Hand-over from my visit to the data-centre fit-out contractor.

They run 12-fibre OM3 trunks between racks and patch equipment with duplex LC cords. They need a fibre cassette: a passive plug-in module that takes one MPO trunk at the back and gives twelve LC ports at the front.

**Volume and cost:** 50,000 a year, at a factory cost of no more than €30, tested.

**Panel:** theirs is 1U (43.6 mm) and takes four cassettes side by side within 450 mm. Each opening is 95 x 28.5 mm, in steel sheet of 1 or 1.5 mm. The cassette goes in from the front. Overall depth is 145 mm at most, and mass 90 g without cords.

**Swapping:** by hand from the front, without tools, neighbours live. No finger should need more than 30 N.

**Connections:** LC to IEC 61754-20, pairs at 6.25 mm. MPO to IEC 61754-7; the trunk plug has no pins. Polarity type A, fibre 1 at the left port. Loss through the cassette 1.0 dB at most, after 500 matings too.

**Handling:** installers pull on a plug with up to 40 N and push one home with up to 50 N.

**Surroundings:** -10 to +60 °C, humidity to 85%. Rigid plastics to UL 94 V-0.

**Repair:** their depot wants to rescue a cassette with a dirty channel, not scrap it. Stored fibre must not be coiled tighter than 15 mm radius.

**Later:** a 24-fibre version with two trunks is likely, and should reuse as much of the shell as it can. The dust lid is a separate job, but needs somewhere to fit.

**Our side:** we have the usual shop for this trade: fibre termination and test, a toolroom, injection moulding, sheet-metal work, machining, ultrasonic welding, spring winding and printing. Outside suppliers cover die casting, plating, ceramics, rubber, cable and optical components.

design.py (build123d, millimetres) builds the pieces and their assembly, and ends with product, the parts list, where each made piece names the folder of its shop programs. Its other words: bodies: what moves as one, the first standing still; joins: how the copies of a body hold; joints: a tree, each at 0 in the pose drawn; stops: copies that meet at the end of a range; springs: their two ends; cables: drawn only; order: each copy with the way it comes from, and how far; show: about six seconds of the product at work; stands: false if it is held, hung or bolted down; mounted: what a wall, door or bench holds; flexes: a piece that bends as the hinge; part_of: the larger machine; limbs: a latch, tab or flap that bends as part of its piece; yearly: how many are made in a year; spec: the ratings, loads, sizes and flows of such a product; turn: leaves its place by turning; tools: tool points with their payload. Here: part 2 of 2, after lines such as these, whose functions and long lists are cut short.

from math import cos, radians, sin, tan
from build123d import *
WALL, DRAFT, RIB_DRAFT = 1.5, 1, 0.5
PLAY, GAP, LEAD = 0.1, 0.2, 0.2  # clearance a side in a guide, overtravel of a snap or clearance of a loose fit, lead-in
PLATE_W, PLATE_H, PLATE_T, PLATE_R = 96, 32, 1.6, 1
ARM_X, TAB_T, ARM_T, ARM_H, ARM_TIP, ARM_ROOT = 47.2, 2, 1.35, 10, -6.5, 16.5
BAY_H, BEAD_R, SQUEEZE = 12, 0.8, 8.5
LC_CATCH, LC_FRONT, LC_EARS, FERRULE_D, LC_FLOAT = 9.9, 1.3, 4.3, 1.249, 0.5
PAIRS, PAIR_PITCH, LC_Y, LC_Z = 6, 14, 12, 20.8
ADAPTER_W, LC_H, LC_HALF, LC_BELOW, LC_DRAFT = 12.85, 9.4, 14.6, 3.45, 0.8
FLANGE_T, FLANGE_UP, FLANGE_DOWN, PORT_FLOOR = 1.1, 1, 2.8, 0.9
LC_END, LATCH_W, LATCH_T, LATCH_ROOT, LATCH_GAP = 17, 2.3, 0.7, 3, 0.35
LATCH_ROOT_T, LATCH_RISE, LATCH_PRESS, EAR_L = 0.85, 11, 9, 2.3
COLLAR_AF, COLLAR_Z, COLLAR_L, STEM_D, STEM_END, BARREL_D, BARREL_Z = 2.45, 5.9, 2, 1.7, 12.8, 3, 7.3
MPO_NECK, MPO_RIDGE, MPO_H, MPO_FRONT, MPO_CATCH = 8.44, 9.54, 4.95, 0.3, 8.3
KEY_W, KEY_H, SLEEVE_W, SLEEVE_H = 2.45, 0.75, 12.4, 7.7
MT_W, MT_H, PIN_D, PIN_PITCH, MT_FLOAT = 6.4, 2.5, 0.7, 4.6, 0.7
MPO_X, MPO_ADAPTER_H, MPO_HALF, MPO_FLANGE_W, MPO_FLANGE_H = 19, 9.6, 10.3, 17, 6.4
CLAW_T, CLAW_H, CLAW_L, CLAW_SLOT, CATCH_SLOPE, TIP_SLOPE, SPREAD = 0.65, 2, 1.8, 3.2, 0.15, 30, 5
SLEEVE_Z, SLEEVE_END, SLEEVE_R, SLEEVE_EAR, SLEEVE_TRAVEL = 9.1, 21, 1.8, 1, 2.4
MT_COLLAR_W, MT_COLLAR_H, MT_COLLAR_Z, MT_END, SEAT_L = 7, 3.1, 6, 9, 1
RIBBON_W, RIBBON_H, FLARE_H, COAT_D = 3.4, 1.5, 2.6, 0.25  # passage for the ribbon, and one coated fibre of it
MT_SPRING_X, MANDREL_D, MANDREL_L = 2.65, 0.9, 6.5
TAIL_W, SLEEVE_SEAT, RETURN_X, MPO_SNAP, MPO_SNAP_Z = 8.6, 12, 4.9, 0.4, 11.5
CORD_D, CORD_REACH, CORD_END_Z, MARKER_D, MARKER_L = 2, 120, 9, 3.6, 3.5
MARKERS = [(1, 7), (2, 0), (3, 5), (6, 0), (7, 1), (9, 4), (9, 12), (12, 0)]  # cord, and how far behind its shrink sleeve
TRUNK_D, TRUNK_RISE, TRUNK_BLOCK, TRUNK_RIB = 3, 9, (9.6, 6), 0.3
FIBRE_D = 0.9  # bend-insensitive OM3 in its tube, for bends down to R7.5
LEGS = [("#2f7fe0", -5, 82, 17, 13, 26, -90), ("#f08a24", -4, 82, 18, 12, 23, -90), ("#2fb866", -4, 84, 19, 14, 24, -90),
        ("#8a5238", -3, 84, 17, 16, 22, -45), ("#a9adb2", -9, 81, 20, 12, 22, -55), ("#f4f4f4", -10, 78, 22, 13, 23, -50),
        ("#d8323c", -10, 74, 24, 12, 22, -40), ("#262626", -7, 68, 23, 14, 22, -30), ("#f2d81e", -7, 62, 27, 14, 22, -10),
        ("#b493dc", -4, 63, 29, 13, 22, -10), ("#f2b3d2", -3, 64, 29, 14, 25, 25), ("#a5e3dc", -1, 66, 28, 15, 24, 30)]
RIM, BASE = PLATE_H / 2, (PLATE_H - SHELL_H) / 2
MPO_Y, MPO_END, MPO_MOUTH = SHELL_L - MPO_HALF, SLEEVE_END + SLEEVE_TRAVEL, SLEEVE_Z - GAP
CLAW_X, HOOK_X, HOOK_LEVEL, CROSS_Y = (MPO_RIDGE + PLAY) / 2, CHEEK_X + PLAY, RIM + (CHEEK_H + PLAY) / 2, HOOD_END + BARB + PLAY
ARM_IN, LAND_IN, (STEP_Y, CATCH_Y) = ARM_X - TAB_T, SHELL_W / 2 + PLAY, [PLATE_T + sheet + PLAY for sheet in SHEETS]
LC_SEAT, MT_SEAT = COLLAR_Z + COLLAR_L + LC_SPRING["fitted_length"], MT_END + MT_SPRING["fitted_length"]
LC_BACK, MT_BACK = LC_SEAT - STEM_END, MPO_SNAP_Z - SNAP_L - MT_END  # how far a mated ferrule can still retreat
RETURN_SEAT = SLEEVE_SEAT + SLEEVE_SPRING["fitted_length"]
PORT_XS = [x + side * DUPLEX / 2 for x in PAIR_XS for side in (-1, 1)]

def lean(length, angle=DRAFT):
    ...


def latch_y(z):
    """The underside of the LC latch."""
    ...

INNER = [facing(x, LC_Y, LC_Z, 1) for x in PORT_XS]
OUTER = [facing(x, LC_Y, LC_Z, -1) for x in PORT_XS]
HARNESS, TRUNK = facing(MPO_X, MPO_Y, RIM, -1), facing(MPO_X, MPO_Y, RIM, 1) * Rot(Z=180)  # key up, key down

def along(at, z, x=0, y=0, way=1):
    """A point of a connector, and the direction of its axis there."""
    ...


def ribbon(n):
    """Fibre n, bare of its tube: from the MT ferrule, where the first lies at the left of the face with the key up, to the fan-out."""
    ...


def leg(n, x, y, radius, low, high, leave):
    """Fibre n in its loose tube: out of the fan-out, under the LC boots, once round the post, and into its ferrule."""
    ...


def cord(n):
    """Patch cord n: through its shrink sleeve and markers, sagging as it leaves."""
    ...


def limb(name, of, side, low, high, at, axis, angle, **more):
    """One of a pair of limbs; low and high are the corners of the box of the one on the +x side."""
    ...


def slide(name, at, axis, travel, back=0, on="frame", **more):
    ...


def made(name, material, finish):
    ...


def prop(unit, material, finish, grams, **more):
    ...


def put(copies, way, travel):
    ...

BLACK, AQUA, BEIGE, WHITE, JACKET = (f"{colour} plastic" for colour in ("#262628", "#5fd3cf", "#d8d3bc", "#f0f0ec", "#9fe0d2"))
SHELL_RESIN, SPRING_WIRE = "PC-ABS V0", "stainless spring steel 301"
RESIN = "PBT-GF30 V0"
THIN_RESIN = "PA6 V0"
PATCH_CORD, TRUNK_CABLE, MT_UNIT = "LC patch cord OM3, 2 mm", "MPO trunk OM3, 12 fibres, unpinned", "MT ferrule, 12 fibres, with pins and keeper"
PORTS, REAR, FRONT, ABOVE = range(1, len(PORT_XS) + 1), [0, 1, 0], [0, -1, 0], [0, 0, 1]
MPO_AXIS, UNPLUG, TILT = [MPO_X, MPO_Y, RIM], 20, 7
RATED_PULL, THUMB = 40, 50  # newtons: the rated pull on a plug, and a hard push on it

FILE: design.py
CORDS = {n: [f"Patch plug-{n}", f"Patch boot-{n}", f"Shrink sleeve-{n}", *[f"Marker-{k}" for k, mark in enumerate(MARKERS, 1) if mark[0] == n]] for n in PORTS}
UNLOCKED = {"trunk sleeve": SLEEVE_TRAVEL, "latch 11": LATCH_PRESS, "latch 12": LATCH_PRESS}
CLAWS_OPEN, SQUEEZED = {"left claw": SPREAD, "right claw": SPREAD}, {"left latch": SQUEEZE, "right latch": SQUEEZE}

UNPLUGGED = {"trunk": UNPLUG, "MT ferrule": MT_FLOAT, "cord 11": UNPLUG, "cord 12": UNPLUG, "ferrule 11": LC_FLOAT, "ferrule 12": LC_FLOAT}

product = {
    "name": "MPO to LC fibre cassette", "yearly": 50000,
    "part_of": "19 inch 1U fibre panel", "stands": False, "mounted": ["Tray-1"],
    "pieces": {
        **made("Tray", SHELL_RESIN, BLACK), **made("Hood", SHELL_RESIN, BLACK), **made("Blank", SHELL_RESIN, BLACK),
        **made("LC adapter half", RESIN, AQUA), **made("LC housing", RESIN, BEIGE), **made("LC rear body", RESIN, BEIGE),
        **made("Sleeve holder", THIN_RESIN, AQUA), **made("LC spring", SPRING_WIRE, "stainless steel"), **made("LC boot", "TPE", WHITE),
        **made("MPO adapter half", RESIN, BLACK), **made("MPO housing", RESIN, BLACK), **made("MPO sleeve", THIN_RESIN, AQUA),
        **made("MPO rear body", RESIN, BLACK), **made("MPO boot", "TPE", BLACK),
        **made("MT spring", SPRING_WIRE, "stainless steel"), **made("Sleeve spring", SPRING_WIRE, "stainless steel"),
        "Split sleeve": {"bought": "zirconia split sleeve 1.25 x 6.8", "finish": WHITE, "material": "ceramic", "grams": 0.03},
        "LC ferrule": {"bought": "zirconia LC ferrule 1.249 in its holder", "finish": WHITE, "material": "ceramic", "grams": 0.2},
        "MT ferrule": {"bought": MT_UNIT, "finish": "#4a4038 plastic", "material": "PPS-GF40", "grams": 0.3},
        "Fan-out block": {"bought": "ribbon fan-out kit, 12 loose tubes 0.9 in a block", "finish": BLACK, "material": "PC V0", "grams": 0.05},
        "Guide pin": {"bought": MT_UNIT, "finish": "stainless steel", "material": "stainless steel 420", "grams": 0.03},
        "Patch plug": prop(PATCH_CORD, RESIN, BEIGE, 0.8), "Patch latch": prop(PATCH_CORD, RESIN, BEIGE, 0.04, flexible=True),
        "Patch boot": prop(PATCH_CORD, "TPE", "#e2e2de plastic", 0.4), "Shrink sleeve": prop(PATCH_CORD, "LDPE", "#f6f5ea plastic", 0.1),
        "Marker": prop(PATCH_CORD, "PVC", "#e8eaf2 plastic", 0.03), "Trunk plug": prop(TRUNK_CABLE, RESIN, BLACK, 1.8),
        "Trunk sleeve": prop(TRUNK_CABLE, THIN_RESIN, AQUA, 0.7), "Trunk boot": prop(TRUNK_CABLE, "TPE", BLACK, 1.2)},
    "bodies": {
        "frame": ["Tray-1"], "MT ferrule": ["MT ferrule-1", "Guide pin-1", "Guide pin-2"], "sleeve": ["MPO sleeve-1"],
        "trunk": ["Trunk plug-1", "Trunk boot-1"], "trunk sleeve": ["Trunk sleeve-1"],
        **{f"cord {n}": CORDS[n] for n in PORTS}, **{f"latch {n}": [f"Patch latch-{n}"] for n in PORTS},
        **{f"ferrule {n}": [f"LC ferrule-{n}"] for n in PORTS}},
    "joins": [
        ["Hood-1", "Tray-1", "snap"], ["Blank-1", "Tray-1", "snap"], *[[f"MPO adapter half-{n}", "Tray-1", "snap"] for n in (1, 2)],
        ["MPO adapter half-1", "MPO adapter half-2", "weld"], ["MPO housing-1", "MPO adapter half-1", "snap"],
        ["MPO rear body-1", "MPO housing-1", "snap"], ["Fan-out block-1", "MPO rear body-1", "glue"], ["MPO boot-1", "MPO rear body-1", "press"],
        *[[f"LC adapter half-{n}", f"LC adapter half-{n + 1}", "weld"] for n in PORTS[::2]],
        *[[f"LC housing-{n}", f"LC adapter half-{n + n % 2}", "snap"] for n in PORTS],
        *[[f"LC rear body-{n}", f"LC housing-{n}", "snap"] for n in PORTS],
        *[[f"LC boot-{n}", f"LC rear body-{n}", "press"] for n in PORTS]],
    "limbs": [
        *[limb(name, "Tray-1", side, (ARM_IN - GAP, ARM_TIP - GAP, RIM - BAY_H / 2), (PLATE_W, ARM_ROOT - WALL / 2, RIM + BAY_H / 2),
               [side * (ARM_IN + ARM_T / 2), ARM_ROOT - WALL / 2, RIM], [0, 0, -side], SQUEEZE) for name, side in zip(SQUEEZED, (-1, 1))],
        *[limb(name, "MPO adapter half-2", side, (MPO_NECK / 2, -CLAW_H / 2 - PLAY, FLANGE_T + PLAY), (SLEEVE_W / 2 - GAP, CLAW_H / 2 + PLAY, MPO_HALF),
               along(TRUNK, FLANGE_T, side * (CLAW_X + CLAW_T / 2))[0], [0, 0, -side], SPREAD, after={"trunk sleeve": SLEEVE_TRAVEL})
          for name, side in zip(CLAWS_OPEN, (-1, 1))]],
    "joints": [
        slide("sleeve", MPO_AXIS, FRONT, SLEEVE_TRAVEL),
        slide("trunk", MPO_AXIS, REAR, UNPLUG, comes_out=True, after={"trunk sleeve": SLEEVE_TRAVEL, **CLAWS_OPEN},
              holds_by=["Trunk plug-1", "left claw"]),  # and by the right one; the sleeve locks both on their sloped catches
        slide("trunk sleeve", MPO_AXIS, REAR, SLEEVE_TRAVEL, on="trunk"),
        slide("MT ferrule", MPO_AXIS, REAR, MT_FLOAT, back=MT_BACK, after={"trunk sleeve": SLEEVE_TRAVEL, **CLAWS_OPEN, "trunk": UNPLUG}),
        *[slide(f"cord {n}", [x, LC_Y, LC_Z], FRONT, UNPLUG, comes_out=True, after={f"latch {n}": LATCH_PRESS},
                holds_by=[f"Patch latch-{n}", f"LC adapter half-{n - 1 + n % 2}"]) for n, x in zip(PORTS, PORT_XS)],
        *[{"name": f"latch {n}", "type": "hinge", "on": f"cord {n}", "moves": f"latch {n}", "at": along(at, LATCH_ROOT, y=latch_y(LATCH_ROOT))[0],
           "axis": [1, 0, 0], "range": [0, LATCH_PRESS], "flexes": f"Patch latch-{n}"} for n, at in zip(PORTS, OUTER)],
        *[slide(f"ferrule {n}", [x, LC_Y, LC_Z], FRONT, LC_FLOAT, back=LC_BACK, after={f"latch {n}": LATCH_PRESS, f"cord {n}": UNPLUG}) for n, x in zip(PORTS, PORT_XS)]],
    "stops": [
        {"joint": "sleeve", "at": 0, "between": ["MPO sleeve-1", "MPO housing-1"]},
        {"joint": "sleeve", "at": SLEEVE_TRAVEL, "between": ["MPO sleeve-1", "MPO rear body-1"]},
        {"joint": "MT ferrule", "at": MT_FLOAT, "between": ["MT ferrule-1", "MPO housing-1"]},
        {"joint": "MT ferrule", "at": -MT_BACK, "between": ["MT ferrule-1", "MPO rear body-1"]},
        *[{"joint": f"ferrule {n}", "at": at, "between": [f"LC ferrule-{n}", f"LC {part}-{n}"]}
          for n in PORTS for at, part in ((LC_FLOAT, "housing"), (-LC_BACK, "rear body"))]],
    "springs": [
        *[{"copy": f"MT spring-{n}", "from": ["MT ferrule", along(HARNESS, MT_END, x)[0]], "to": ["frame", along(HARNESS, MT_SEAT, x)[0]]}
          for n, x in ((1, -MT_SPRING_X), (2, MT_SPRING_X))],
        *[{"copy": f"Sleeve spring-{n}", "from": ["sleeve", along(HARNESS, SLEEVE_SEAT, x)[0]], "to": ["frame", along(HARNESS, RETURN_SEAT, x)[0]]}
          for n, x in ((1, -RETURN_X), (2, RETURN_X))],
        *[{"copy": f"LC spring-{n}", "from": [f"ferrule {n}", along(at, COLLAR_Z + COLLAR_L)[0]], "to": ["frame", along(at, LC_SEAT)[0]]}
          for n, at in zip(PORTS, INNER)]],

    "cables": [
        *[{"d": FIBRE_D, "finish": f"{colour} plastic", "through": leg(n, *loop)} for n, (colour, *loop) in enumerate(LEGS)],
        *[{"d": COAT_D, "finish": f"{colour} plastic", "through": ribbon(n)} for n, (colour, *_) in enumerate(LEGS)],
        *[{"d": CORD_D, "finish": JACKET, "through": cord(n)} for n in PORTS],
        {"d": TRUNK_D, "finish": JACKET, "through": [["trunk", *along(TRUNK, z, y=y)] for z, y in ((MPO_END, 0), (CORD_REACH / 2, 0), (CORD_REACH, -TRUNK_RISE))]}],
    # Boots, rear bodies, springs and the fan-out are first threaded on the fibres, which are then epoxied into the ferrules and polished
    "order": [
        *[{"group": f"adapter {n}", "steps": [
            {"put": [f"LC adapter half-{n}"]}, put([f"Sleeve holder-{2 * k - 1}" for k in (n, n + 1)], REAR, 8), put([f"Split sleeve-{k}" for k in (n, n + 1)], REAR, 8),
            put([f"Sleeve holder-{2 * k}" for k in (n, n + 1)], REAR, 8), put([f"LC adapter half-{n + 1}"], REAR, 8)]} for n in PORTS[::2]],
        *[{"group": f"plug {n}", "steps": [
            {"put": [f"LC housing-{n}"]}, *[put([f"LC {part}-{n}"], REAR, 20) for part in ("ferrule", "spring", "rear body", "boot")]]} for n in PORTS],
        {"group": "MPO plug", "steps": [
            {"put": ["MPO housing-1"]}, put(["MT ferrule-1", "Guide pin-1", "Guide pin-2"], FRONT, 30), put(["MPO sleeve-1"], FRONT, 20),
            put(["MT spring-1", "MT spring-2", "Sleeve spring-1", "Sleeve spring-2"], FRONT, 20), put(["MPO rear body-1"], FRONT, 15),
            put(["Fan-out block-1"], FRONT, 8), put(["MPO boot-1"], FRONT, 12)]},
        {"group": "MPO port", "steps": [{"put": ["MPO adapter half-1"]}, put(["MPO adapter half-2"], REAR, 5), put(["@MPO plug"], FRONT, 15)]},
        {"put": ["Tray-1"]},
        *[{"put": [f"@adapter {n}"], "turn": {"at": [0, PLATE_T / 2, LC_Z - LC_BELOW], "axis": [1, 0, 0], "angle": TILT},
           "path": [[0, 5, lean(5, TILT)], [0, 0, 20]]} for n in PORTS[::2]],
        put(["Hood-1"], ABOVE, 30),
        *[put([f"@plug {n}"], REAR, 16) for n in PORTS],
        put(["@MPO port"], ABOVE, 20), put(["Blank-1"], ABOVE, 20),
        *[put([f"Trunk {part}-1"], REAR, 20) for part in ("plug", "sleeve", "boot")],  # as one, its sleeve held back by the claws
        *[put([*CORDS[n], f"Patch latch-{n}"], FRONT, 16) for n in PORTS]],
    "show": [
        {"move": UNLOCKED, "seconds": 0.6}, {"move": CLAWS_OPEN, "seconds": 0.3}, {"move": UNPLUGGED, "seconds": 1.4}, {"move": SQUEEZED, "seconds": 0.7},
        *[{"move": dict.fromkeys(joints, 0), "seconds": seconds} for joints, seconds in ((SQUEEZED, 0.7), (UNPLUGGED, 1.4), (CLAWS_OPEN, 0.3), (UNLOCKED, 0.6))]],
    "spec": {
        "mates": [["LC adapter half-1", "LC adapter"], ["MPO adapter half-2", "MPO adapter"], ["MT ferrule-1", "MT ferrule"]],
        "swap": {"pull": FRONT, "grip": "Tray-1", "release": "right latch", "tools": False},  # both latches are squeezed at once
        "grams": 70,
        "loads": [{"on": "LC adapter half-5", "newtons": RATED_PULL, "way": FRONT}, {"on": "MPO adapter half-2", "newtons": RATED_PULL, "way": REAR},
                  {"on": "LC adapter half-5", "newtons": THUMB, "way": REAR}, {"on": "MPO adapter half-2", "newtons": THUMB, "way": FRONT}]},
}
